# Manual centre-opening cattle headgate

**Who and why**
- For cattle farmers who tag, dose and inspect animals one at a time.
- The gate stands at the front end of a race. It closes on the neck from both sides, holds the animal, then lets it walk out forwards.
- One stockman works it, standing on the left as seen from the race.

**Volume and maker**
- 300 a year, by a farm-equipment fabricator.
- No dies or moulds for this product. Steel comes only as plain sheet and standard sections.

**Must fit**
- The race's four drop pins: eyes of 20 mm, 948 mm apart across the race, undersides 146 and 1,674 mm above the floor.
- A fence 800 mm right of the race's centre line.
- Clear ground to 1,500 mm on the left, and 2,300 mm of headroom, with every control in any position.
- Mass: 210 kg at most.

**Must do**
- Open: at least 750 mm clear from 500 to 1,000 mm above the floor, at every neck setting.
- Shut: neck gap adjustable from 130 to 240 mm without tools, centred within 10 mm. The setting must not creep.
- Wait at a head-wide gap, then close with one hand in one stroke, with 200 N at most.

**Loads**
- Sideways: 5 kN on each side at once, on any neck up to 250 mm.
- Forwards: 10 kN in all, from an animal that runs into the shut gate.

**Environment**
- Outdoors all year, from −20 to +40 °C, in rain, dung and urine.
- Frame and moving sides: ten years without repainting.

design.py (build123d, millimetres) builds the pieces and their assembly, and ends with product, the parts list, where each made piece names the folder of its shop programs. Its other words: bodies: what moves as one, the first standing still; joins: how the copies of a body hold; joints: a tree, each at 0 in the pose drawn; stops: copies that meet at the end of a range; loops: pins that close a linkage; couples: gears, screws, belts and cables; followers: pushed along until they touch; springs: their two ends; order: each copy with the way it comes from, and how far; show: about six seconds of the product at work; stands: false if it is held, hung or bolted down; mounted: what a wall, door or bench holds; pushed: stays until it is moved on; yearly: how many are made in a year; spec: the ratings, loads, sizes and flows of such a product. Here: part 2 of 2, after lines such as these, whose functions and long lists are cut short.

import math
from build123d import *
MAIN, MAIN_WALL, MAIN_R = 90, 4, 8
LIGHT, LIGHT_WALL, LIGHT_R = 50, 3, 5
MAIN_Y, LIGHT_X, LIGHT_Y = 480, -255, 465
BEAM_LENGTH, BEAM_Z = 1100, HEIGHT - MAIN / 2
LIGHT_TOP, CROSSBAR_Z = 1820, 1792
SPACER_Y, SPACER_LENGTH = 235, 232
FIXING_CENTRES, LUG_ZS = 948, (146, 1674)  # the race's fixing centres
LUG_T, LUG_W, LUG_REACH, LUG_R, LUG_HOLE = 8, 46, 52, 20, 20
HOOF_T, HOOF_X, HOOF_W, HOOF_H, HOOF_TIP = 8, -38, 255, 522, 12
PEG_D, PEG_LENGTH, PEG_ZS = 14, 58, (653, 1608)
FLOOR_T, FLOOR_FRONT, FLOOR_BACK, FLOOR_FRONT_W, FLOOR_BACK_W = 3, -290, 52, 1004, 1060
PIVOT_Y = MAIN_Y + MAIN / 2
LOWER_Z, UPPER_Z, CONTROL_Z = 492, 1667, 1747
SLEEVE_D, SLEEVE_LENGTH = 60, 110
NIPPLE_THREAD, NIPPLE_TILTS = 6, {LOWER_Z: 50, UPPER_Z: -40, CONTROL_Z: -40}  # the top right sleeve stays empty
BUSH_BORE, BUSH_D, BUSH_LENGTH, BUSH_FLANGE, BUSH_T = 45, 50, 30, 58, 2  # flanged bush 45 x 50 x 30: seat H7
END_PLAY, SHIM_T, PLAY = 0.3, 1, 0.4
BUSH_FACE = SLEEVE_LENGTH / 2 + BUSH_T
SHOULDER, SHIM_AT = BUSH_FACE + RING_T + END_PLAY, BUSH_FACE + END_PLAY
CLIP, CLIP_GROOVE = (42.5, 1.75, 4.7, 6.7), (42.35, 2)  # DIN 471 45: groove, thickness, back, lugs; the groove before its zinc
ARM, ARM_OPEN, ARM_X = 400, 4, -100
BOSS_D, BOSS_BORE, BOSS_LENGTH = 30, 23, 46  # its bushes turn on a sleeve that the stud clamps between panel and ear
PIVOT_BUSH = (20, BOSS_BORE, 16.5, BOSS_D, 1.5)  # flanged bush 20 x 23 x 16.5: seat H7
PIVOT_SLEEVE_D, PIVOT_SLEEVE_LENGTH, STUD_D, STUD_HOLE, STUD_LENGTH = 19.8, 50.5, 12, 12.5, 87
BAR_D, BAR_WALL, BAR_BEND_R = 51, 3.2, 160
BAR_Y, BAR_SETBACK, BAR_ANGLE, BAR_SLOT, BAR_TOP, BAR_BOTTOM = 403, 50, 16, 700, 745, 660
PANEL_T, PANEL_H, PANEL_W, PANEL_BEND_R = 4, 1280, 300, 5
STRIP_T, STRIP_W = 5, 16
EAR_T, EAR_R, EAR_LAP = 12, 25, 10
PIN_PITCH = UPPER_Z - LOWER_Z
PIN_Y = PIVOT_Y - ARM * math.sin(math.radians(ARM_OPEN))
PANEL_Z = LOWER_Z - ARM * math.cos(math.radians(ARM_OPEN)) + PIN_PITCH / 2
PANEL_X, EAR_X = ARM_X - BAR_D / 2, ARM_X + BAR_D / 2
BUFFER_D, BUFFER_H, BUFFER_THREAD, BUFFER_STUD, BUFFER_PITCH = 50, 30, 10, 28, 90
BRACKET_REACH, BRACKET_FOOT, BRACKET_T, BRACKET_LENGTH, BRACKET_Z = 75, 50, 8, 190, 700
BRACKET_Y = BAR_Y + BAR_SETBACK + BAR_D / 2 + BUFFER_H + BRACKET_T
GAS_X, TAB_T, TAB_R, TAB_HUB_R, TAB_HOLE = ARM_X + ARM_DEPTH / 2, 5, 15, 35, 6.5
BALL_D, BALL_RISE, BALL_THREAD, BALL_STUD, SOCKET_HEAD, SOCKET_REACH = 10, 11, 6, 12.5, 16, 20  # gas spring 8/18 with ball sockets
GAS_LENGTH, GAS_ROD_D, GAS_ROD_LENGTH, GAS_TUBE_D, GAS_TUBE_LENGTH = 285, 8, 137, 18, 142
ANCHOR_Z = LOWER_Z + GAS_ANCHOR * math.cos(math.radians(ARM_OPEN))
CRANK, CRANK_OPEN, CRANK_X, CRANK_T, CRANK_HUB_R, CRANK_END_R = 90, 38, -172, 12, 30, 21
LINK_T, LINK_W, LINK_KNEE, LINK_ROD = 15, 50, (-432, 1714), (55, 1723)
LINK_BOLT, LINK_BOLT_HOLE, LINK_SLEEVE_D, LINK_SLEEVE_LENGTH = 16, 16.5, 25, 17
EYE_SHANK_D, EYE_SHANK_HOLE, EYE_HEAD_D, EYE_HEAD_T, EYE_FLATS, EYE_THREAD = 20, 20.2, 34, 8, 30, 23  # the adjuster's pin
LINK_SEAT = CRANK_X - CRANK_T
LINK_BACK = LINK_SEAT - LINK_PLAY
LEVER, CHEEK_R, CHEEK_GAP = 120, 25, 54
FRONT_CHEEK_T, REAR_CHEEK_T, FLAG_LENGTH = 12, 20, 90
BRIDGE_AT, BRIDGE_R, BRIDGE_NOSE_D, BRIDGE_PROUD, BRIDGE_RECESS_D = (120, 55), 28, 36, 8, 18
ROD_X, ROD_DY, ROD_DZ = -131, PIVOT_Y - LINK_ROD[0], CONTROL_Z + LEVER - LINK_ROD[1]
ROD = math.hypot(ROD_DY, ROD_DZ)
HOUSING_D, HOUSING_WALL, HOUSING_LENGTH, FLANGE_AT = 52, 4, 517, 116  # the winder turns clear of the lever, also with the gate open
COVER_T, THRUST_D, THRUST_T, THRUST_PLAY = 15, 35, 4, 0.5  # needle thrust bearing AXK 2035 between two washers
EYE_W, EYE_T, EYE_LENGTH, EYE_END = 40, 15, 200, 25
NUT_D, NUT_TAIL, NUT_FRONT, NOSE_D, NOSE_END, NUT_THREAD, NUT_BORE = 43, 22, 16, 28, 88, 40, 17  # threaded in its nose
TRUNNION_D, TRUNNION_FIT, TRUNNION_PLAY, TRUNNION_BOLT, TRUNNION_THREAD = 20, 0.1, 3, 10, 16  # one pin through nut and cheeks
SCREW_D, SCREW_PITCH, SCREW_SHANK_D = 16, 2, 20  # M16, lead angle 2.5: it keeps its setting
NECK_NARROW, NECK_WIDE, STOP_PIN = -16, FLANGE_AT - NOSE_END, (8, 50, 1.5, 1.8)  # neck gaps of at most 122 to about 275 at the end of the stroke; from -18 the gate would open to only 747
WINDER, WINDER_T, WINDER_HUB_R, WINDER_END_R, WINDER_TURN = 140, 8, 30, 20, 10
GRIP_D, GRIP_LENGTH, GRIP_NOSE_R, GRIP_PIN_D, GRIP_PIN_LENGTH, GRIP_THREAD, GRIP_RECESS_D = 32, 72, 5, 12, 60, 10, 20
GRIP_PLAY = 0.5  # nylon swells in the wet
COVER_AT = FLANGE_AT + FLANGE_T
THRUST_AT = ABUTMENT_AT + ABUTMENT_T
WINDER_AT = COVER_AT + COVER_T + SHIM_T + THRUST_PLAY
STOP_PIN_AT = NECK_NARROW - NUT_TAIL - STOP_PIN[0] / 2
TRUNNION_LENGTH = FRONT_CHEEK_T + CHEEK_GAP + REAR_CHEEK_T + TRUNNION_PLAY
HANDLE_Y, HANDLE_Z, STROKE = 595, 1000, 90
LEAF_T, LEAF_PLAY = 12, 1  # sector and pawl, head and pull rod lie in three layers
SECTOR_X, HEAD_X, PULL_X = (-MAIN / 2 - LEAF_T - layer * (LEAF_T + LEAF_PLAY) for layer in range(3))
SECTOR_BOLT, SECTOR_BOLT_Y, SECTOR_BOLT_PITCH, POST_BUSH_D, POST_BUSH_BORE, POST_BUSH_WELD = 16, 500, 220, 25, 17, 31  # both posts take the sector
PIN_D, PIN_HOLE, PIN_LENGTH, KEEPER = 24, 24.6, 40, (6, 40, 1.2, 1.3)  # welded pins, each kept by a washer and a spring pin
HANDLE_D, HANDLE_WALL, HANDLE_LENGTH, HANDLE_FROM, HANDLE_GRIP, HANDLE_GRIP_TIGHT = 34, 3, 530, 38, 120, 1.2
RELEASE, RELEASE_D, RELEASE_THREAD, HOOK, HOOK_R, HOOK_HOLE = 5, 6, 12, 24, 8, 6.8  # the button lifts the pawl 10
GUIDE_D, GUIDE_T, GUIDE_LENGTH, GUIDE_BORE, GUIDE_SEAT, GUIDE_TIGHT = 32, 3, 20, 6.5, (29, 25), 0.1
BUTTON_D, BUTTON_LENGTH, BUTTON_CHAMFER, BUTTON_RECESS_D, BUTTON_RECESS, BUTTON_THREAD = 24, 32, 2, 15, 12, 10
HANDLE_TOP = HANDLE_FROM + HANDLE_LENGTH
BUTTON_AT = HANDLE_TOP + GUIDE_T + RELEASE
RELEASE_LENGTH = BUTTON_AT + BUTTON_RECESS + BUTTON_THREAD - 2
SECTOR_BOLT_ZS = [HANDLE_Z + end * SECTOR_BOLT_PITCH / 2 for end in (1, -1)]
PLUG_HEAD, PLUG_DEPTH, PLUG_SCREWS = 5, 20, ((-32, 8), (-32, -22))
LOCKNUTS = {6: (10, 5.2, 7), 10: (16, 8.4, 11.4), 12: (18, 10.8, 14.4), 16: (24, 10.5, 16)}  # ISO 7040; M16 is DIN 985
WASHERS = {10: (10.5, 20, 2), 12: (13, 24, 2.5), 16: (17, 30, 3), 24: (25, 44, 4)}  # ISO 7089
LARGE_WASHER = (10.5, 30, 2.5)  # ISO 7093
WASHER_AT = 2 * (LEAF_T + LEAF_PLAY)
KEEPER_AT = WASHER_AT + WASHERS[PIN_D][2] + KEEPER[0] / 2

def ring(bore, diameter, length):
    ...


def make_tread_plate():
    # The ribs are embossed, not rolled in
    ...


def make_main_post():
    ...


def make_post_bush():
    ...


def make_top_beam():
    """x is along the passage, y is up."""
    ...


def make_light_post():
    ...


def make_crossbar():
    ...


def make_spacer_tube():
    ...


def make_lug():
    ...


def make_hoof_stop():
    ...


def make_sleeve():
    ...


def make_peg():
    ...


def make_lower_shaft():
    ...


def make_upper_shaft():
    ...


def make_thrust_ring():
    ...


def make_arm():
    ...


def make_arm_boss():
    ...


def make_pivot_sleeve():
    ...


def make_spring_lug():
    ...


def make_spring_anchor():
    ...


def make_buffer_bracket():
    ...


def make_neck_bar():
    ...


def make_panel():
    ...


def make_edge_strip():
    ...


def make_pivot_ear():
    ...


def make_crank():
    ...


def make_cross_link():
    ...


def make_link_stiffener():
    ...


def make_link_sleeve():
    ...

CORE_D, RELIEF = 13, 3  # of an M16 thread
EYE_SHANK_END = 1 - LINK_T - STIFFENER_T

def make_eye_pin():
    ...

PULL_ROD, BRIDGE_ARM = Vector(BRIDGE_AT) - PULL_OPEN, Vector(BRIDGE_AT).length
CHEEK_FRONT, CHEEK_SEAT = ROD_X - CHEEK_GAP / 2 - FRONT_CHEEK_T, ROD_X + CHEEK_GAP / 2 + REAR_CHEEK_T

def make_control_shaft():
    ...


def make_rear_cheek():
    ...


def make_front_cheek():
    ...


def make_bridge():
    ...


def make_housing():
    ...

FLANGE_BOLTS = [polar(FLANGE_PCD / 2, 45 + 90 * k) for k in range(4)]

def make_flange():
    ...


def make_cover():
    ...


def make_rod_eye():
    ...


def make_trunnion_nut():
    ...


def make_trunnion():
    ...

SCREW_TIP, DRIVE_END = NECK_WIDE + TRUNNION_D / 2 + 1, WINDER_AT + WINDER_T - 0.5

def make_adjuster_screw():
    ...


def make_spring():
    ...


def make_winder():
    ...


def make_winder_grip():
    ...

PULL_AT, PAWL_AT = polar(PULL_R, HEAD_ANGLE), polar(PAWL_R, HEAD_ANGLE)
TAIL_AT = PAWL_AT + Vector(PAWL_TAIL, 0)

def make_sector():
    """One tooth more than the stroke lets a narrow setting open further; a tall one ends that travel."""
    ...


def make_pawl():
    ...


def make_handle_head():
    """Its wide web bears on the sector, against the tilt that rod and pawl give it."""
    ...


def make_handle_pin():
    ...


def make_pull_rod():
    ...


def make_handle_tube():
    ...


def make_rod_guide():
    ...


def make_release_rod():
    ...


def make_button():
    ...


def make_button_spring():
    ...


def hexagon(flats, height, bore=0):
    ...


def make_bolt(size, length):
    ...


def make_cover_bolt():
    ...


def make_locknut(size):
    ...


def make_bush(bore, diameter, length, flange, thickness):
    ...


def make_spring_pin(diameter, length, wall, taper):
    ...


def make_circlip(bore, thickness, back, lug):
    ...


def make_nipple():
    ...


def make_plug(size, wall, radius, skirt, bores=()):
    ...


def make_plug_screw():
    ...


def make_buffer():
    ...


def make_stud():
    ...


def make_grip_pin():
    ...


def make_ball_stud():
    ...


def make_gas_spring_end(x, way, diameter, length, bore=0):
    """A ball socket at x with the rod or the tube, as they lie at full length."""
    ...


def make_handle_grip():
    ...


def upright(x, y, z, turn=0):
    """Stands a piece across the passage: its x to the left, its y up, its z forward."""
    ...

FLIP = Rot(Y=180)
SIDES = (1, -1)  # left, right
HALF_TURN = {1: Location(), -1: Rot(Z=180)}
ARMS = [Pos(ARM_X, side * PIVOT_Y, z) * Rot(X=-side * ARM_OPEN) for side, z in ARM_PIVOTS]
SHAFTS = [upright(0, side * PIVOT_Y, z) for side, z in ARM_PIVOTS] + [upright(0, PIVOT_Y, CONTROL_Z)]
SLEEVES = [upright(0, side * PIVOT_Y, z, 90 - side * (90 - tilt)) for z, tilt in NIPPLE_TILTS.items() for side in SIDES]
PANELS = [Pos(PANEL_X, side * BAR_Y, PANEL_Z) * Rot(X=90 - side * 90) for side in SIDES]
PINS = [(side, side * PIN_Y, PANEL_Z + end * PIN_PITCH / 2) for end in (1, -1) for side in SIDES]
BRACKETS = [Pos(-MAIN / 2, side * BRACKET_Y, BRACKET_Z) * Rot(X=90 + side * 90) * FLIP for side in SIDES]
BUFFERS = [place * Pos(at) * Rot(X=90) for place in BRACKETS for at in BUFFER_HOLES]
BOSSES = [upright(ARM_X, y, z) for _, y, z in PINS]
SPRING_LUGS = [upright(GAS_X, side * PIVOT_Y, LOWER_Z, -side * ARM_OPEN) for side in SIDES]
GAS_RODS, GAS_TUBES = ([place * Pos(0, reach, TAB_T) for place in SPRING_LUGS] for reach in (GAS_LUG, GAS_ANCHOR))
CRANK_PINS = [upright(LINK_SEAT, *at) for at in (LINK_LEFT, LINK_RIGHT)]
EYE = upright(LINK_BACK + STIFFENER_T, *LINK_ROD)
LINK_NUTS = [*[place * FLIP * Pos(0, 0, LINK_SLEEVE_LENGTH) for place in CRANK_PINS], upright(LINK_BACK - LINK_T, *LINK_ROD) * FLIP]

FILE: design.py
BEAM = Pos(0, 0, BEAM_Z) * Rot(X=90)
BEAM_ENDS = [BEAM * Rot(X=turn) * Pos(0, 0, BEAM_LENGTH / 2) for turn in (0, 180)]
SPACERS = [upright(-MAIN / 2 - SPACER_LENGTH, side * SPACER_Y, CROSSBAR_Z + LIGHT) for side in SIDES]
CONTROL = SHAFTS[-1]

ADJUSTER = Plane((ROD_X, PIVOT_Y, CONTROL_Z + LEVER), x_dir=(-1, 0, 0), z_dir=(0, ROD_DY, ROD_DZ)).location
WOUND = ADJUSTER * Rot(Z=WINDER_TURN)
GRIP = WOUND * Pos(0, -WINDER, WINDER_AT + WINDER_T)
TRUNNION = CONTROL * Pos(0, LEVER, (CHEEK_FRONT + CHEEK_SEAT) / 2)
TRUNNION_ENDS = [TRUNNION * turn * Pos(0, 0, TRUNNION_LENGTH / 2) for turn in (FLIP, Location())]
HANDLE = upright(0, HANDLE_Y, HANDLE_Z)
HANDLE_PINS = [HANDLE * Pos(0, 0, HEAD_X), HANDLE * Pos(PAWL_AT) * Pos(0, 0, HEAD_X), HANDLE * Pos(PULL_AT) * Pos(0, 0, HEAD_X + LEAF_T) * FLIP]
KEPT_PINS = [*HANDLE_PINS, CONTROL * Pos(*BRIDGE_AT, CHEEK_SEAT - LEAF_T)]
TUBE = Pos(HEAD_X + LEAF_T / 2, HANDLE_Y + TAIL_AT.X, HANDLE_Z + TAIL_AT.Y)
SECTOR_NUTS = [upright(MAIN / 2, SECTOR_BOLT_Y, z) for z in SECTOR_BOLT_ZS]

if __name__ == "__main__":
    main_post, light_post, spacer_tube, lug = make_main_post(), make_light_post(), make_spacer_tube(), make_lug()
    hoof_stop, sleeve, peg, post_bush, nipple = make_hoof_stop(), make_sleeve(), make_peg(), make_post_bush(), make_nipple()
    upper_shaft, lower_shaft, arm, pivot_sleeve = make_upper_shaft(), make_lower_shaft(), make_arm(), make_pivot_sleeve()
    arm_boss, crank, link_sleeve, buffer, stud = make_arm_boss(), make_crank(), make_link_sleeve(), make_buffer(), make_stud()
    neck_bar, panel, edge_strip, pivot_ear = make_neck_bar(), make_panel(), make_edge_strip(), make_pivot_ear()
    shim, circlip, plug_screw = ring(BUSH_BORE, 55, SHIM_T), make_circlip(*CLIP), make_plug_screw()
    bush, pivot_bush, thrust_ring = make_bush(BUSH_BORE, BUSH_D, BUSH_LENGTH, BUSH_FLANGE, BUSH_T), make_bush(*PIVOT_BUSH), make_thrust_ring()
    beam_plug, spacer_plug = make_plug(MAIN, MAIN_WALL, MAIN_R, 15, PLUG_SCREWS), make_plug(LIGHT, LIGHT_WALL, LIGHT_R, 3)
    washer_12, washer_16, nut_12, nut_16 = ring(*WASHERS[12]), ring(*WASHERS[16]), make_locknut(12), make_locknut(16)
    crank_bolt, sector_bolt, cover_bolt, trunnion_bolt = make_bolt(LINK_BOLT, 50), make_bolt(SECTOR_BOLT, 130), make_cover_bolt(), make_bolt(TRUNNION_BOLT, 16)
    bracket, washer_10, large_washer, nut_10, nut_6 = make_buffer_bracket(), ring(*WASHERS[10]), ring(*LARGE_WASHER), make_locknut(10), make_locknut(6)
    spring_lug, spring_anchor, ball_stud = make_spring_lug(), make_spring_anchor(), make_ball_stud()
    gas_rod, gas_tube = make_gas_spring_end(GAS_LENGTH, -1, GAS_ROD_D, GAS_ROD_LENGTH), make_gas_spring_end(0, 1, GAS_TUBE_D, GAS_TUBE_LENGTH, GAS_ROD_D + 0.2)
    handle_pin, washer_24, keeper, rod_guide = make_handle_pin(), ring(*WASHERS[PIN_D]), make_spring_pin(*KEEPER), make_rod_guide()
    assembly = Compound(children=[
        Location() * make_tread_plate(),  # Tread plate-1
        *[HALF_TURN[side] * Pos(0, MAIN_Y, FLOOR_T) * main_post for side in SIDES],  # Main post
        *[upright(-MAIN / 2, side * SECTOR_BOLT_Y, z) * post_bush for z in SECTOR_BOLT_ZS for side in SIDES],  # Post bush
        BEAM * make_top_beam(),  # Top beam-1
        *[Pos(LIGHT_X, side * LIGHT_Y, FLOOR_T) * HALF_TURN[side] * light_post for side in SIDES],  # Light post
        Pos(LIGHT_X, 0, CROSSBAR_Z) * Rot(X=90) * make_crossbar(),  # Crossbar-1
        *[place * spacer_tube for place in SPACERS],  # Spacer tube

        *[Pos(LIGHT_X - LIGHT / 2, side * LIGHT_Y, z + LUG_T / 2) * Rot(X=90 - side * 90) * Pos(0, 0, -LUG_T / 2) * lug for z in LUG_ZS for side in SIDES],  # Lug
        *[Pos(HOOF_X + HOOF_T / 2) * HALF_TURN[side] * upright(0, MAIN_Y - MAIN / 2, FLOOR_T) * FLIP * Pos(0, 0, -HOOF_T / 2) * hoof_stop for side in SIDES],  # Hoof stop
        *[place * sleeve for place in SLEEVES],  # Sleeve
        *[upright(MAIN / 2, MAIN_Y, z) * peg for z in PEG_ZS],  # Peg
        *[place * bracket for place in BRACKETS],  # Buffer bracket
        *[place * Pos(0, 0, -BRACKET_T) * buffer for place in BUFFERS],  # Buffer
        *[place * washer_10 for place in BUFFERS],  # Buffer washer
        *[place * Pos(0, 0, WASHERS[10][2]) * nut_10 for place in BUFFERS],  # Buffer nut
        *[upright(GAS_X, side * BRACKET_Y, ANCHOR_Z, 90 - side * 90) * spring_anchor for side in SIDES],  # Spring anchor
        *[place * spring_lug for place in SPRING_LUGS],  # Spring lug
        *[place * ball_stud for place in GAS_TUBES],  # Gas spring tube stud
        *[place * Rot(Z=-90) * gas_tube for place in GAS_TUBES],  # Gas spring tube
        *[place * Rot(Z=-90) * Pos(-GAS_LENGTH) * gas_rod for place in GAS_RODS],  # Gas spring rod
        *[place * ball_stud for place in GAS_RODS],  # Gas spring rod stud
        *[place * FLIP * Pos(0, 0, TAB_T) * nut_6 for place in (*GAS_TUBES, *GAS_RODS)],  # Gas spring nut
        *[place * Rot(Y=90) * Pos(0, 0, SLEEVE_D / 2) * nipple for place in SLEEVES],  # Grease nipple
        *[place * FLIP * Pos(0, 0, SLEEVE_LENGTH / 2) * bush for place in SHAFTS],  # Front bush
        *[place * Pos(0, 0, SLEEVE_LENGTH / 2) * bush for place in SHAFTS],  # Rear bush
        *[place * FLIP * Pos(0, 0, BUSH_FACE) * thrust_ring for place in SHAFTS],  # Thrust ring
        *[place * Pos(0, 0, SHIM_AT) * shim for place in SHAFTS],  # Shim
        *[place * Pos(0, 0, SHIM_AT + SHIM_T) * circlip for place in SHAFTS],  # Circlip
        *[place * beam_plug for place in BEAM_ENDS],  # Beam plug
        *[place * Pos(x, y, PLUG_HEAD) * plug_screw for place in BEAM_ENDS for x, y in PLUG_SCREWS],  # Plug screw
        *[place * FLIP * spacer_plug for place in SPACERS],  # Spacer plug
        *[place * upper_shaft for place in SHAFTS[:2]],  # Upper shaft
        *[place * lower_shaft for place in SHAFTS[2:4]],  # Lower shaft
        *[place * arm for place in ARMS],  # Arm
        *[place * Pos(0, 0, -BOSS_LENGTH / 2) * arm_boss for place in BOSSES],  # Arm boss
        *[place * turn * Pos(0, 0, BOSS_LENGTH / 2) * pivot_bush for turn in (FLIP, Location()) for place in BOSSES],  # Pivot bush
        *[upright(LINK_SEAT, side * PIVOT_Y, UPPER_Z, side * CRANK_OPEN) * crank for side in SIDES],  # Crank
        *[Pos(ARM_X, side * BAR_Y, PANEL_Z) * HALF_TURN[side] * neck_bar for side in SIDES],  # Neck bar
        *[place * panel for place in PANELS],  # Panel
        *[place * Pos(0, 0, z) * edge_strip for place in PANELS for z in (PANEL_H / 2, -PANEL_H / 2 - STRIP_T)],  # Edge strip
        *[upright(EAR_X, side * BAR_Y, z, 90 - side * 90) * pivot_ear for side, _, z in PINS],  # Pivot ear
        *[upright(EAR_X - PIVOT_SLEEVE_LENGTH, y, z) * pivot_sleeve for _, y, z in PINS],  # Pivot sleeve
        *[upright(EAR_X + EAR_T - STUD_LENGTH, y, z) * stud for _, y, z in PINS],  # Pivot stud
        *[upright(PANEL_X - PANEL_T, y, z) * FLIP * washer_12 for _, y, z in PINS],  # Pivot washer
        *[upright(PANEL_X - PANEL_T - WASHERS[12][2], y, z) * FLIP * nut_12 for _, y, z in PINS],  # Pivot nut
        upright(LINK_BACK - LINK_T, 0, 0) * make_cross_link(),  # Cross link-1
        upright(LINK_BACK, 0, 0) * make_link_stiffener(),  # Link stiffener-1
        *[place * FLIP * link_sleeve for place in CRANK_PINS],  # Link sleeve
        *[place * washer_16 for place in LINK_NUTS],  # Link washer
        *[place * Pos(0, 0, WASHERS[16][2]) * nut_16 for place in LINK_NUTS],  # Link nut
        *[place * Pos(0, 0, CRANK_T) * crank_bolt for place in CRANK_PINS],  # Crank bolt
        EYE * make_eye_pin(),  # Eye pin-1
        CONTROL * make_control_shaft(),  # Control shaft-1
        CONTROL * Pos(0, 0, CHEEK_SEAT - REAR_CHEEK_T) * make_rear_cheek(),  # Rear cheek-1
        CONTROL * Pos(0, 0, CHEEK_FRONT) * make_front_cheek(),  # Front cheek-1
        CONTROL * Pos(*BRIDGE_AT, CHEEK_FRONT - BRIDGE_PROUD) * make_bridge(),  # Bridge-1
        ADJUSTER * make_housing(),  # Housing-1
        ADJUSTER * Pos(0, 0, FLANGE_AT - HOUSING_LENGTH) * FLIP * make_plug(HOUSING_D, HOUSING_WALL, HOUSING_D / 2, 3, [(0, 0)]),  # Housing plug-1
        ADJUSTER * Pos(0, 0, FLANGE_AT) * make_flange(),  # Flange-1
        ADJUSTER * Pos(0, 0, COVER_AT) * make_cover(),  # Cover-1
        *[ADJUSTER * Pos(at) * Pos(0, 0, FLANGE_AT) * FLIP * cover_bolt for at in FLANGE_BOLTS],  # Cover bolt
        ADJUSTER * Pos((HOUSING_D + EYE_T) / 2, 0, -ROD) * make_rod_eye(),  # Rod eye-1
        ADJUSTER * make_trunnion_nut(),  # Trunnion nut-1
        TRUNNION * make_trunnion(),  # Trunnion-1
        *[place * large_washer for place in TRUNNION_ENDS],  # Trunnion washer
        *[place * Pos(0, 0, LARGE_WASHER[2]) * trunnion_bolt for place in TRUNNION_ENDS],  # Trunnion bolt
        WOUND * make_adjuster_screw(),  # Adjuster screw-1
        ADJUSTER * Pos(0, 0, THRUST_AT) * ring(SCREW_SHANK_D + 0.1, THRUST_D, THRUST_T),  # Thrust bearing-1
        WOUND * Pos(0, 0, WINDER_AT - SHIM_T) * ring(SCREW_SHANK_D, 28, SHIM_T),  # Thrust shim-1
        ADJUSTER * Pos(0, -STOP_PIN[1] / 2, STOP_PIN_AT) * Rot(X=90) * make_spring_pin(*STOP_PIN),  # Stop pin-1
        ADJUSTER * Pos(0, 0, NUT_FRONT) * make_spring(),  # Spring-1
        WOUND * Pos(0, 0, WINDER_AT) * make_winder(),  # Winder-1
        WOUND * Pos(0, 0, WINDER_AT + WINDER_T) * washer_12,  # Winder washer-1
        WOUND * Pos(0, 0, WINDER_AT + WINDER_T + WASHERS[12][2]) * nut_12,  # Winder nut-1
        GRIP * Pos(0, 0, GRIP_PLAY) * make_winder_grip(),  # Winder grip-1
        GRIP * make_grip_pin(),  # Grip pin-1
        GRIP * Pos(0, 0, -WINDER_T) * FLIP * hexagon(16, 5, GRIP_THREAD),  # Grip nut-1
        HANDLE * Pos(0, 0, SECTOR_X) * make_sector(),  # Sector-1
        *[place * FLIP * Pos(0, 0, MAIN + LEAF_T) * sector_bolt for place in SECTOR_NUTS],  # Sector bolt
        *[place * washer_16 for place in SECTOR_NUTS],  # Sector washer
        *[place * Pos(0, 0, WASHERS[16][2]) * nut_16 for place in SECTOR_NUTS],  # Sector nut
        HANDLE * Pos(0, 0, SECTOR_X) * make_pawl(),  # Pawl-1
        HANDLE * Pos(0, 0, HEAD_X) * make_handle_head(),  # Handle head-1
        *[place * handle_pin for place in HANDLE_PINS],  # Handle pin
        *[place * Pos(0, 0, WASHER_AT) * washer_24 for place in KEPT_PINS],  # Pin washer
        *[place * Pos(KEEPER[1] / 2, 0, KEEPER_AT) * Rot(Y=90) * keeper for place in KEPT_PINS],  # Keeper pin
        HANDLE * Pos(PULL_AT) * Pos(0, 0, PULL_X) * Rot(Z=PULL_ROD.get_angle(Vector(0, 1))) * make_pull_rod(),  # Pull rod-1
        TUBE * Pos(0, 0, HANDLE_FROM) * make_handle_tube(),  # Handle tube-1
        TUBE * Pos(0, 0, HANDLE_TOP - HANDLE_GRIP) * make_handle_grip(),  # Handle grip-1
        *[TUBE * place * rod_guide for place in (Pos(0, 0, HANDLE_FROM) * FLIP, Pos(0, 0, HANDLE_TOP))],  # Rod guide
        TUBE * make_release_rod(),  # Release rod-1
        TUBE * Pos(0, 0, HANDLE_TOP + GUIDE_T) * make_button_spring(),  # Button spring-1
        TUBE * Pos(0, 0, BUTTON_AT) * make_button(),  # Button-1
    ])


def made(name, material="mild steel S235", finish="galvanised steel", **more):
    return {name: {"folder": name.lower().replace(" ", "_"), "material": material, "finish": finish, **more}}


def thread(male, d, pitch, start, end):
    return {"male": male, "d": d, "pitch": pitch, "from": [0, 0, start], "to": [0, 0, end]}


def copies(name, *numbers):
    return [f"{name}-{n}" for n in numbers]


def ones(*names):
    return [f"{name}-1" for name in names]


def put(names, way, travel, **more):
    return {"put": names, "from": way, "travel": travel, **more}


def hinge(name, on, moves, at, axis=(-1, 0, 0), **more):
    return {"name": name, "type": "hinge", "on": on, "moves": moves, "at": list(at), "axis": list(axis), **more}


def on_axis(place, z):
    return list((place * Pos(0, 0, z)).position)


S355, ALLOY, WEAR, ACETAL = "structural steel S355", "alloy steel 42CrMo4", "wear steel 450 HB", "acetal (POM)"
LAMINATE = "phenolic laminate"  # cotton fabric grade: it bears sun and rain, and shrinks in frost little more than steel
BLUE, BROWN, ZINC, FLAKE = "#2b3192 paint", "#4a2a22 plastic", "zinc steel", "zinc flake steel"
BUSH = {"bought": "flanged plain bush 45 x 50 x 30, flange 58, plastic", "material": "filled pa6 with solid lubricant", "finish": BROWN, "grams": 18}
GAS_SPRING = "gas spring 8/18, stroke 100, length 285, 400 N, ball sockets"
BALL_END = {"bought": GAS_SPRING, "material": ZINC, "finish": ZINC, "grams": 9.2, "threads": [thread(True, BALL_THREAD, 1, 0, -BALL_STUD)]}
NUT_16 = {"bought": "nylon-insert nut DIN 985 M16, class 8, zinc plated", "material": "steel", "finish": ZINC, "grams": 33, "threads": [thread(False, LINK_BOLT, 2, 0, LOCKNUTS[16][1])]}
AXIS = list(Vector(0, ROD_DY, ROD_DZ).normalized())
INWARD = [-v for v in AXIS]
RACE, AHEAD, ABOVE, BELOW = [-1, 0, 0], [1, 0, 0], [0, 0, 1], [0, 0, -1]
NAMED_SIDES = ((1, 1, "left"), (2, -1, "right"))
TURN_PER_MM = 360 / SCREW_PITCH


def arm_weldment(level, n):
    """Level is Upper or Lower; n is 1 on the left and 2 on the right."""
    if level == "Upper":
        return [f"Upper shaft-{n}", f"Arm-{n}", f"Arm boss-{n}", f"Crank-{n}"]
    return [f"Lower shaft-{n}", f"Arm-{n + 2}", f"Arm boss-{n + 2}", f"Spring lug-{n}"]


def link_pivot(n):
    return [f"Link {name}-{n}" for name in ("sleeve", "washer", "nut")]


def retainers(n):
    return [f"Thrust ring-{n}", f"Shim-{n}", f"Circlip-{n}"]


def keepers(*numbers):
    return [*copies("Pin washer", *numbers), *copies("Keeper pin", *numbers)]


def keep(n, way):
    return [put([f"Pin washer-{n}"], way, 15), put([f"Keeper pin-{n}"], [0, 1, 0], 45)]


def gas_spring(n):
    return [f"Gas spring {part}-{n}" for part in ("tube stud", "tube", "rod", "rod stud")]


def panel_weldment(n):
    return [f"Neck bar-{n}", f"Panel-{n}", *copies("Edge strip", 2 * n - 1, 2 * n), *copies("Pivot ear", n, n + 2)]


def seams(piece, *others):
    return [[piece, other, "weld"] for other in others]  # MAG


def side_welds(n):
    post, light, bar, sheet = f"Main post-{n}", f"Light post-{n}", f"Neck bar-{n}", f"Panel-{n}"
    return [*seams(post, "Tread plate-1", "Top beam-1", f"Hoof stop-{n}", f"Buffer bracket-{n}", *copies("Sleeve", n, n + 2, n + 4), *copies("Post bush", n, n + 2)),
            *seams(f"Spring anchor-{n}", f"Buffer bracket-{n}"), *seams(f"Spring lug-{n}", f"Lower shaft-{n}", f"Arm-{n + 2}"),
            *seams(light, "Tread plate-1", "Crossbar-1", *copies("Lug", n, n + 2)),
            *seams(f"Spacer tube-{n}", "Crossbar-1", "Top beam-1"), *seams(f"Hoof stop-{n}", "Tread plate-1"),
            *seams(f"Upper shaft-{n}", f"Arm-{n}", f"Crank-{n}"), *seams(f"Arm-{n}", f"Arm boss-{n}"),
            *seams(f"Arm-{n + 2}", f"Lower shaft-{n}", f"Arm boss-{n + 2}"),
            *seams(bar, sheet, *copies("Pivot ear", n, n + 2)), *seams(sheet, *copies("Edge strip", 2 * n - 1, 2 * n))]


def side_steps(n, side, word):
    """Welds the arms and the panel of one side."""
    outward = [0, side, 0]
    return [
        {"group": f"{word} upper arm", "steps": [{"put": [f"Upper shaft-{n}"]}, put([f"Arm-{n}"], BELOW, 40), put([f"Arm boss-{n}"], RACE, 60), put([f"Crank-{n}"], RACE, 20),
                                                 put([f"Pivot bush-{n}"], RACE, 20), put([f"Pivot bush-{n + 4}"], AHEAD, 20)]},
        {"group": f"{word} lower arm", "steps": [{"put": [f"Lower shaft-{n}"]}, put([f"Arm-{n + 2}"], BELOW, 40), put([f"Arm boss-{n + 2}"], RACE, 60), put([f"Spring lug-{n}"], AHEAD, 160),
                                                 put([f"Pivot bush-{n + 2}"], RACE, 20), put([f"Pivot bush-{n + 6}"], AHEAD, 20)]},
        {"group": f"{word} panel", "steps": [{"put": [f"Neck bar-{n}"]}, put([f"Panel-{n}"], RACE, 40), put(copies("Edge strip", 2 * n - 1, 2 * n), RACE, 50), put(copies("Pivot ear", n, n + 2), outward, 60)]},
    ]


def hang_arm(word, level, side, z, swing):
    """The arm is swung outward so that it passes the light post."""
    return {"put": [f"@{word} {level} arm"], "turn": {"at": [0, side * PIVOT_Y, z], "axis": AHEAD, "angle": side * swing}, "path": [[-140, 0, 0], [0, side * 120, 0]]}


EVERY_SHAFT = range(1, 6)

product = {
    "name": "Manual centre-opening cattle headgate",
    "yearly": 300,

    "pieces": {
        **made("Tread plate"), **made("Main post", S355), **made("Top beam"), **made("Light post"), **made("Crossbar"),
        **made("Spacer tube"), **made("Lug"), **made("Hoof stop"), **made("Sleeve", S355), **made("Peg"),
        **made("Upper shaft", S355), **made("Lower shaft", S355), **made("Arm", S355), **made("Buffer bracket", S355),
        **made("Arm boss", S355), **made("Crank", S355), **made("Neck bar", S355), **made("Panel", S355), **made("Edge strip"), **made("Pivot ear"),
        **made("Pivot sleeve", S355, ZINC), **made("Cross link", S355), **made("Link stiffener", S355), **made("Link sleeve", S355, ZINC),
        **made("Control shaft", S355), **made("Rear cheek", S355), **made("Front cheek", S355), **made("Bridge", S355),
        **made("Housing", S355, BLUE), **made("Flange", S355, BLUE), **made("Rod eye", S355, BLUE), **made("Cover", S355, ZINC),
        **made("Trunnion nut", "steel C45", ZINC, threads=[thread(False, SCREW_D, SCREW_PITCH, NOSE_END - NUT_THREAD, NOSE_END)]),
        **made("Adjuster screw", ALLOY, ZINC, threads=[thread(True, SCREW_D, SCREW_PITCH, SCREW_TIP, FLANGE_AT - RELIEF)]),
        **made("Trunnion", ALLOY, ZINC), **made("Thrust ring", LAMINATE, BROWN),
        **made("Eye pin", ALLOY, ZINC, threads=[thread(True, LINK_BOLT, 2, EYE_SHANK_END - RELIEF, EYE_SHANK_END - EYE_THREAD)]),
        **made("Spring", "spring steel", "dark steel"), **made("Winder", S355, "#a89f5a zinc"), **made("Winder grip", "PA6", "#2aa8e0 plastic"),
        **made("Post bush"), **made("Spring lug", S355), **made("Spring anchor", S355), **made("Sector", WEAR, ZINC), **made("Pawl", WEAR, ZINC),
        **made("Handle head", S355), **made("Handle pin", S355), **made("Handle tube", S355), **made("Pull rod", S355),
        **made("Release rod", finish=ZINC, threads=[thread(True, RELEASE_D, 1, RELEASE_LENGTH - RELEASE_THREAD, RELEASE_LENGTH)]),
        **made("Button", ACETAL, "black plastic", threads=[thread(False, RELEASE_D, 1, BUTTON_RECESS, BUTTON_RECESS + BUTTON_THREAD)]),
        **made("Rod guide", LAMINATE, "black plastic"), **made("Button spring", "stainless steel 304", "steel"),
        "Front bush": BUSH, "Rear bush": BUSH,
        "Pivot bush": {**BUSH, "bought": "flanged plain bush 20 x 23 x 16.5, flange 30, plastic", "grams": 3.1},
        "Grease nipple": {"bought": "straight cone-head lubricator M6", "material": "zinc steel", "finish": "brass", "grams": 3, "threads": [thread(True, NIPPLE_THREAD, 1, -5.5, 0)]},
        "Shim": {"bought": "shim ring 45 x 55 x 1, steel, DIN 988", "material": "steel strip, cold rolled", "finish": "blackened steel", "grams": 6.2},
        "Thrust bearing": {"bought": "needle thrust bearing AXK 2035 with two washers AS 2035, 20 x 35 x 4, 59 kN at rest", "material": "bearing steel", "finish": "steel", "grams": 16},
        "Thrust shim": {"bought": "shim ring 20 x 28 x 1, steel, DIN 988", "material": "steel strip, cold rolled", "finish": "steel", "grams": 2.4},
        "Circlip": {"bought": "shaft circlip DIN 471 45 x 1.75, groove 42.5 x 1.85", "material": "spring steel", "finish": "blackened spring steel", "grams": 7.2},
        "Beam plug": {"bought": "ribbed tube end plug 90 x 90 x 4 with spreading skirt", "material": "polyethylene", "finish": "black plastic", "grams": 110},
        "Spacer plug": {"bought": "ribbed tube end plug 50 x 50 x 3", "material": "polyethylene", "finish": "black plastic", "grams": 18},
        "Housing plug": {"bought": "ribbed tube end plug with drain, round 52 x 4", "material": "polyethylene", "finish": "#5566cc plastic", "grams": 16},
        "Plug screw": {"bought": "TAPPING 6.3x16"},
        "Buffer": {"bought": "rubber bump stop 50 x 30, one stud M10 x 28, 1400 N steady", "material": "rubber", "finish": "black rubber", "grams": 115, "threads": [thread(True, BUFFER_THREAD, 1.5, 0, BUFFER_STUD)]},
        "Buffer washer": {"bought": "ISO7089 M10"}, "Buffer nut": {"bought": "ISO7040 M10"},
        "Gas spring tube stud": BALL_END, "Gas spring rod stud": BALL_END, "Gas spring nut": {"bought": "ISO7040 M6"},
        "Gas spring tube": {"bought": GAS_SPRING, "material": "mild steel S235", "finish": "black paint", "grams": 101},
        "Gas spring rod": {"bought": GAS_SPRING, "material": "steel C35", "finish": "chrome", "grams": 68},
        "Pivot stud": {"bought": "stud DIN 938 M12 x 75, 87 overall, 8.8, zinc plated", "material": "steel 8.8", "finish": ZINC, "grams": 72,
                       "threads": [thread(True, STUD_D, 1.75, 0, 30), thread(True, STUD_D, 1.75, STUD_LENGTH - EAR_T, STUD_LENGTH)]},
        "Pivot washer": {"bought": "ISO7089 M12"}, "Pivot nut": {"bought": "ISO7040 M12"},
        "Crank bolt": {"bought": "ISO4017 M16x50", "finish": FLAKE}, "Link washer": {"bought": "ISO7089 M16"}, "Link nut": NUT_16,
        "Sector bolt": {"bought": "ISO4017 M16x130", "finish": FLAKE}, "Sector washer": {"bought": "ISO7089 M16"}, "Sector nut": NUT_16,
        "Cover bolt": {"bought": "ISO4762 M8x20", "finish": ZINC}, "Trunnion bolt": {"bought": "ISO4017 M10x16", "finish": FLAKE},
        "Trunnion washer": {"bought": "large or penny washer ISO7093 M10, 30 x 2.5, zinc steel", "material": "mild steel", "finish": ZINC, "grams": 12},
        "Winder washer": {"bought": "ISO7089 M12"}, "Winder nut": {"bought": "ISO7040 M12"}, "Grip nut": {"bought": "ISO4035 M10"},
        "Grip pin": {"bought": "shoulder screw 12 x 60, M10, ISO 7379, 12.9", "material": "steel 12.9", "finish": FLAKE, "grams": 75, "threads": [thread(True, GRIP_THREAD, 1.5, -16, 0)]},
        "Stop pin": {"bought": "slotted spring pin ISO 8752 8 x 50, heavy duty, 42.76 kN", "material": "spring steel", "finish": ZINC, "grams": 11},
        "Keeper pin": {"bought": "slotted spring pin ISO 8752 6 x 40, heavy duty, 26.04 kN", "material": "spring steel", "finish": ZINC, "grams": 5.3},
        "Pin washer": {"bought": "ISO7089 M24"},
        "Handle grip": {"bought": "push-on handle grip 34 x 120, open at both ends", "material": "rubber EPDM", "finish": "black rubber", "grams": 55},
    },
    "bodies": {
        "frame": ones("Tread plate"),
        "handle": [*ones("Handle head", "Handle tube", "Handle grip", "Button spring"), *copies("Handle pin", 1, 2, 3), *keepers(1, 2, 3), *copies("Rod guide", 1, 2)],
        "pawl": ones("Pawl"),
        "button": ones("Button", "Release rod"),
        "pull rod": ones("Pull rod"),
        "lever": [*ones("Control shaft", "Rear cheek", "Front cheek", "Bridge"), *retainers(5), *keepers(4)],
        **{f"{word} upper arm": [*arm_weldment("Upper", n), *retainers(n), *copies("Pivot bush", n, n + 4), *link_pivot(n), f"Crank bolt-{n}"] for n, _, word in NAMED_SIDES},
        **{f"{word} lower arm": [*arm_weldment("Lower", n), *retainers(n + 2), *copies("Pivot bush", n + 2, n + 6), f"Gas spring rod stud-{n}", f"Gas spring nut-{n + 2}"] for n, _, word in NAMED_SIDES},
        **{f"{word} gas {part}": [f"Gas spring {part}-{n}"] for n, _, word in NAMED_SIDES for part in ("tube", "rod")},
        **{f"{word} panel": [*panel_weldment(n), *[copy for name in ("sleeve", "stud", "washer", "nut") for copy in copies(f"Pivot {name}", n, n + 2)]] for n, _, word in NAMED_SIDES},
        "link": [*ones("Cross link", "Link stiffener", "Eye pin"), "Link washer-3", "Link nut-3"],
        "housing": [*ones("Housing", "Housing plug", "Flange", "Cover", "Rod eye", "Spring", "Stop pin", "Thrust bearing"), *copies("Cover bolt", 1, 2, 3, 4)],
        "nut": [*ones("Trunnion nut", "Trunnion"), *copies("Trunnion washer", 1, 2), *copies("Trunnion bolt", 1, 2)],
        "screw": ones("Adjuster screw", "Thrust shim", "Winder", "Winder washer", "Winder nut", "Grip pin", "Grip nut"),
        "grip": ones("Winder grip"),
    },
    "joins": [
        # Threads without a locknut (trunnion and cover bolts, button) also get threadlocker
        # Bushes and spring pins are drawn at their fitted size; they come oversize
        *side_welds(1), *side_welds(2), *seams("Main post-1", "Peg-1", "Peg-2"),
        *seams("Rear cheek-1", "Control shaft-1", "Bridge-1"), *seams("Bridge-1", "Front cheek-1"), *seams("Cross link-1", "Link stiffener-1"),
        *seams("Housing-1", "Flange-1", "Rod eye-1"), *seams("Handle head-1", "Handle tube-1", *copies("Handle pin", 1, 2, 3)),
        *[[f"{end} bush-{n}", f"Sleeve-{seat}", "press"] for end in ("Front", "Rear") for n, seat in zip(EVERY_SHAFT, (3, 4, 1, 2, 5))],
        *[[f"Circlip-{n}", shaft, "snap"] for n, shaft in zip(EVERY_SHAFT, [*copies("Upper shaft", 1, 2), *copies("Lower shaft", 1, 2), "Control shaft-1"])],
        *[[f"Pivot bush-{n + end}", f"Arm boss-{n}", "press"] for n in (1, 2, 3, 4) for end in (0, 4)],
        *[[f"Keeper pin-{n}", pin, "press"] for n, pin in enumerate([*copies("Handle pin", 1, 2, 3), "Bridge-1"], 1)],
        *[[f"Beam plug-{n}", "Top beam-1", "press"] for n in (1, 2)], *[[f"Spacer plug-{n}", f"Spacer tube-{n}", "press"] for n in (1, 2)],
        ["Housing plug-1", "Housing-1", "press"], ["Stop pin-1", "Housing-1", "press"],
        *[[piece, "Handle tube-1", "press"] for piece in ("Handle grip-1", *copies("Rod guide", 1, 2))],
    ],
    "joints": [
        # The pawl clicks over the teeth as the gate closes, and needs the button only to open it
        # The stroke begins at -5 on the narrowest setting and at 17 on the widest
        hinge("close", "frame", "handle", HANDLE_PINS[0].position, range=[0, STROKE], after={"release": RELEASE}, holds_by=["Pawl-1", "Sector-1"]),
        {"name": "release", "type": "slide", "on": "handle", "moves": "button", "at": on_axis(TUBE, BUTTON_AT), "axis": BELOW, "range": [0, RELEASE]},
        hinge("pawl lift", "handle", "pawl", HANDLE_PINS[1].position),
        hinge("pull rod pivot", "handle", "pull rod", HANDLE_PINS[2].position),
        hinge("lever swing", "frame", "lever", CONTROL.position),
        *[hinge(f"{word} {level} swing", "frame", f"{word} {level} arm", (0, side * PIVOT_Y, z), (-side, 0, 0)) for _, side, word in NAMED_SIDES for level, z in (("upper", UPPER_Z), ("lower", LOWER_Z))],
        *[hinge(f"{word} panel pivot", f"{word} upper arm", f"{word} panel", (ARM_X, side * PIN_Y, PANEL_Z + PIN_PITCH / 2)) for _, side, word in NAMED_SIDES],
        *[hinge(f"{word} gas pivot", "frame", f"{word} gas tube", on_axis(GAS_TUBES[n - 1], BALL_RISE)) for n, _, word in NAMED_SIDES],
        *[{"name": f"{word} gas stroke", "type": "slide", "on": f"{word} gas tube", "moves": f"{word} gas rod", "at": on_axis(GAS_RODS[n - 1], BALL_RISE),
           "axis": list(-Plane(GAS_RODS[n - 1]).y_dir)} for n, _, word in NAMED_SIDES],
        hinge("link pivot", "left upper arm", "link", CRANK_PINS[0].position),
        hinge("rod pivot", "link", "housing", EYE.position),
        {"name": "neck", "type": "slide", "on": "housing", "moves": "nut", "at": on_axis(ADJUSTER, 0), "axis": AXIS},
        hinge("wind", "housing", "screw", on_axis(ADJUSTER, COVER_AT), AXIS, range=[-NECK_WIDE * TURN_PER_MM, -NECK_NARROW * TURN_PER_MM], after={"release": RELEASE, "close": STROKE}),
        hinge("grip", "screw", "grip", GRIP.position, AXIS),
    ],
    "loops": [
        {"between": ["pull rod", "lever"], "at": on_axis(KEPT_PINS[3], WASHER_AT - LEAF_T / 2), "axis": AHEAD},
        {"between": ["link", "right upper arm"], "at": list(CRANK_PINS[1].position), "axis": AHEAD},
        {"between": ["nut", "lever"], "at": on_axis(ADJUSTER, 0), "axis": AHEAD},
        *[{"between": [f"{word} panel", f"{word} lower arm"], "at": [ARM_X, side * PIN_Y, PANEL_Z - PIN_PITCH / 2], "axis": AHEAD} for _, side, word in NAMED_SIDES],
        *[{"between": [f"{word} gas rod", f"{word} lower arm"], "at": on_axis(GAS_RODS[n - 1], BALL_RISE), "axis": AHEAD} for n, _, word in NAMED_SIDES],
    ],
    "couples": [{"follows": "neck", "drive": "wind", "ratio": -1 / TURN_PER_MM, "between": ["Trunnion nut-1", "Adjuster screw-1"]}],
    "followers": [{"joint": "pawl lift", "between": ["Pawl-1", "Release rod-1"], "pushed": True}],
    "stops": [
        {"joint": "close", "at": 0, "between": ["Buffer-1", "Neck bar-1"]},
        {"joint": "close", "at": STROKE, "between": ["Rear cheek-1", "Upper shaft-1"]},
        {"joint": "release", "at": 0, "between": ["Pawl-1", "Sector-1"]},
        {"joint": "release", "at": RELEASE, "between": ["Button-1", "Rod guide-2"]},
        {"joint": "wind", "at": -NECK_WIDE * TURN_PER_MM, "between": ["Trunnion nut-1", "Adjuster screw-1"]},
        {"joint": "wind", "at": -NECK_NARROW * TURN_PER_MM, "between": ["Trunnion nut-1", "Stop pin-1"]},
    ],
    "springs": [
        {"copy": "Spring-1", "from": ["nut", on_axis(ADJUSTER, NUT_FRONT)], "to": ["housing", on_axis(ADJUSTER, FLANGE_AT)]},
        {"copy": "Button spring-1", "from": ["handle", on_axis(TUBE, BUTTON_AT - RELEASE)], "to": ["button", on_axis(TUBE, BUTTON_AT + BUTTON_RECESS)]},
    ],
    "order": [
        # Each weldment is galvanised or coated before anything is pressed, screwed or hung on it
        {"put": ["Tread plate-1"]},
        put([*copies("Main post", 1, 2), *copies("Light post", 1, 2)], ABOVE, 50),
        put(copies("Hoof stop", 1, 2), ABOVE, 50),
        put(ones("Top beam", "Crossbar"), ABOVE, 100),
        put(copies("Spacer tube", 1, 2), ABOVE, 100),
        *[put(copies("Sleeve", n, n + 2, n + 4), [0, side, 0], 50) for n, side, _ in NAMED_SIDES],
        put(copies("Lug", 1, 2, 3, 4), RACE, 30),
        put(copies("Peg", 1, 2), AHEAD, 30),
        put(copies("Post bush", 1, 2, 3, 4), AHEAD, 100),
        put(copies("Buffer bracket", 1, 2), RACE, 30),
        *[put([f"Spring anchor-{n}"], [0, side, 0], 30) for n, side, _ in NAMED_SIDES],
        put(copies("Front bush", *EVERY_SHAFT), RACE, 40),
        put(copies("Rear bush", *EVERY_SHAFT), AHEAD, 40),
        put(copies("Thrust ring", *EVERY_SHAFT), RACE, 20),
        *[put([f"Grease nipple-{n}"], list(Plane(place).x_dir), 20) for n, place in enumerate(SLEEVES, 1)],
        *[step for n, side, word in NAMED_SIDES for step in side_steps(n, side, word)],
        *[hang_arm(word, "upper", side, UPPER_Z, 180 - CRANK_OPEN) for _, side, word in NAMED_SIDES],
        *[hang_arm(word, "lower", side, LOWER_Z, 30) for _, side, word in NAMED_SIDES],
        put(["Sector-1"], [0, 1, 0], 100), put(copies("Sector bolt", 1, 2), RACE, 135),
        *[put(copies(name, 1, 2), AHEAD, 35) for name in ("Sector washer", "Sector nut")],
        {"group": "handle", "steps": [
            {"put": ["Handle head-1"]}, put(copies("Handle pin", 1, 2), AHEAD, 20), put(["Handle pin-3"], RACE, 20), put(["Handle tube-1"], [0, 1, 0], 20),
            put(["Handle grip-1"], ABOVE, 130), put(["Rod guide-1"], BELOW, 30), put(["Rod guide-2"], ABOVE, 30), put(["Release rod-1"], BELOW, RELEASE_LENGTH),
            put(["Button spring-1"], ABOVE, 30), put(["Button-1"], ABOVE, 30), put(["Pawl-1"], AHEAD, 30), *keep(2, AHEAD)]},
        {"put": ["@handle"], "path": [[-35, 0, 0], [0, 150, 0]]}, *keep(1, AHEAD),
        put(["Pull rod-1"], RACE, 30), *keep(3, RACE),
        {"group": "lever", "steps": [{"put": ["Control shaft-1"]}, put(["Rear cheek-1"], RACE, 30), put(["Bridge-1"], RACE, 60), put(["Front cheek-1"], RACE, 40)]},
        {"put": ["@lever"], "path": [[-175, 0, 0], [0, 150, 0]]}, *keep(4, AHEAD),
        put(copies("Shim", *EVERY_SHAFT), AHEAD, 60),
        put(copies("Circlip", *EVERY_SHAFT), AHEAD, 60),
        *[put(copies(name, 2 * n - 1, 2 * n), [0, way * side, 0], 40) for n, side, _ in NAMED_SIDES for name, way in (("Buffer", -1), ("Buffer washer", 1), ("Buffer nut", 1))],
        # The gas springs go on at full length, with the lower arms swung up
        *[{"put": gas_spring(n), "path": [[13, 0, 0], [0, side * 60, 0]]} for n, side, _ in NAMED_SIDES],
        put(copies("Gas spring nut", 1, 2, 3, 4), RACE, 15),
        put(copies("Pivot sleeve", 1, 2, 3, 4), RACE, 60),
        *[{"put": [f"@{word} panel"], "path": [[0, -side * 300, 0], [-400, 0, 0]]} for _, side, word in NAMED_SIDES],
        put(copies("Pivot stud", 1, 2, 3, 4), RACE, 70),
        put(copies("Pivot washer", 1, 2, 3, 4), RACE, 30),
        put(copies("Pivot nut", 1, 2, 3, 4), RACE, 30),
        {"group": "adjuster", "steps": [
            {"put": ["Housing-1"]}, put(["Flange-1"], AXIS, 30), put(["Rod eye-1"], RACE, 30),
            put(["Spring-1"], INWARD, HOUSING_LENGTH + 10), put(["Trunnion nut-1"], INWARD, HOUSING_LENGTH), put(["Stop pin-1"], list(Plane(ADJUSTER).y_dir), 60),
            put(["Adjuster screw-1"], AXIS, 95), put(["Thrust bearing-1"], AXIS, 50), put(["Cover-1"], AXIS, 50),
            put(copies("Cover bolt", 1, 2, 3, 4), INWARD, 30), put(["Housing plug-1"], INWARD, 30),
            *[put([name], AXIS, 40) for name in ones("Thrust shim", "Winder", "Winder washer", "Winder nut", "Winder grip")],
            put(["Grip pin-1"], AXIS, 100), put(["Grip nut-1"], INWARD, 20)]},
        {"put": ["@adjuster"], "path": [[v * 270 for v in AXIS], [0, 0, 250]]},
        put(["Trunnion-1"], RACE, TRUNNION_LENGTH + 5),
        *[{"put": [f"Trunnion {name}-{n}"], "path": [[17 * way, 0, 0], [0, 0, 100]]} for n, way in ((1, -1), (2, 1)) for name in ("washer", "bolt")],
        {"group": "link", "steps": [{"put": ["Cross link-1"]}, put(["Link stiffener-1"], AHEAD, 20), put(copies("Link sleeve", 1, 2), RACE, 20)]},
        {"put": ["@link"], "path": [[-13, 0, 0], [0, 0, -300]]},
        {"put": ["Crank bolt-2"], "path": [[55, 0, 0], [0, -150, 0]]},
        put(["Eye pin-1"], AHEAD, 75),
        put(copies("Link washer", 2, 3), RACE, 40),
        put(copies("Link nut", 2, 3), RACE, 40),
        *[put([name], [0, -1, 0], 200) for name in ones("Link washer", "Link nut")],  # held behind the light post for their bolt
        {"put": ["Crank bolt-1"], "path": [[53, 0, 0], [0, -150, 0], [0, 0, -200]]},
        put(copies("Spacer plug", 1, 2), RACE, 30),
        *[step for n, side, _ in NAMED_SIDES for step in (put([f"Beam plug-{n}"], [0, -side, 0], 30), put(copies("Plug screw", 2 * n - 1, 2 * n), [0, -side, 0], 25))],
    ],
    "show": [
        {"move": {"release": release, "close": close, "wind": wind}, "seconds": seconds}
        for release, close, wind, seconds in ((RELEASE, 0, 0, 0.2), (RELEASE, STROKE, 0, 1.7), (0, STROKE, 0, 0.2), (0, STROKE, 1080, 1.2), (0, STROKE, 0, 0.8),
                                              (RELEASE, STROKE, 0, 0.3), (RELEASE, 0, 0, 1.4), (0, 0, 0, 0.2))
    ],
    "spec": {
        "size": [455, 1500, 1950], "grams": 186000,
        "work": [{"drive": "close", "by": "arm", "out": "left upper swing", "travel": 65}],
        "loads": [
            *[{"on": f"Neck bar-{n}", "newtons": 2500, "way": AHEAD, "at": [PANEL_X, side * (BAR_Y + BAR_SETBACK), PANEL_Z]} for n, side, _ in NAMED_SIDES],
            *[{"on": f"Neck bar-{n}", "newtons": 5000, "way": [0, side, 0], "at": [ARM_X, side * (BAR_Y + BAR_SETBACK - BAR_D / 2), PANEL_Z]} for n, side, _ in NAMED_SIDES],
            {"on": "Pull rod-1", "newtons": 19000, "way": ABOVE},  # what that spread puts on the ratchet, on a neck of 285
            {"joint": "close", "newtons": 400},
        ],
    },
    "stands": False,
    "mounted": copies("Lug", 1, 2, 3, 4),
}
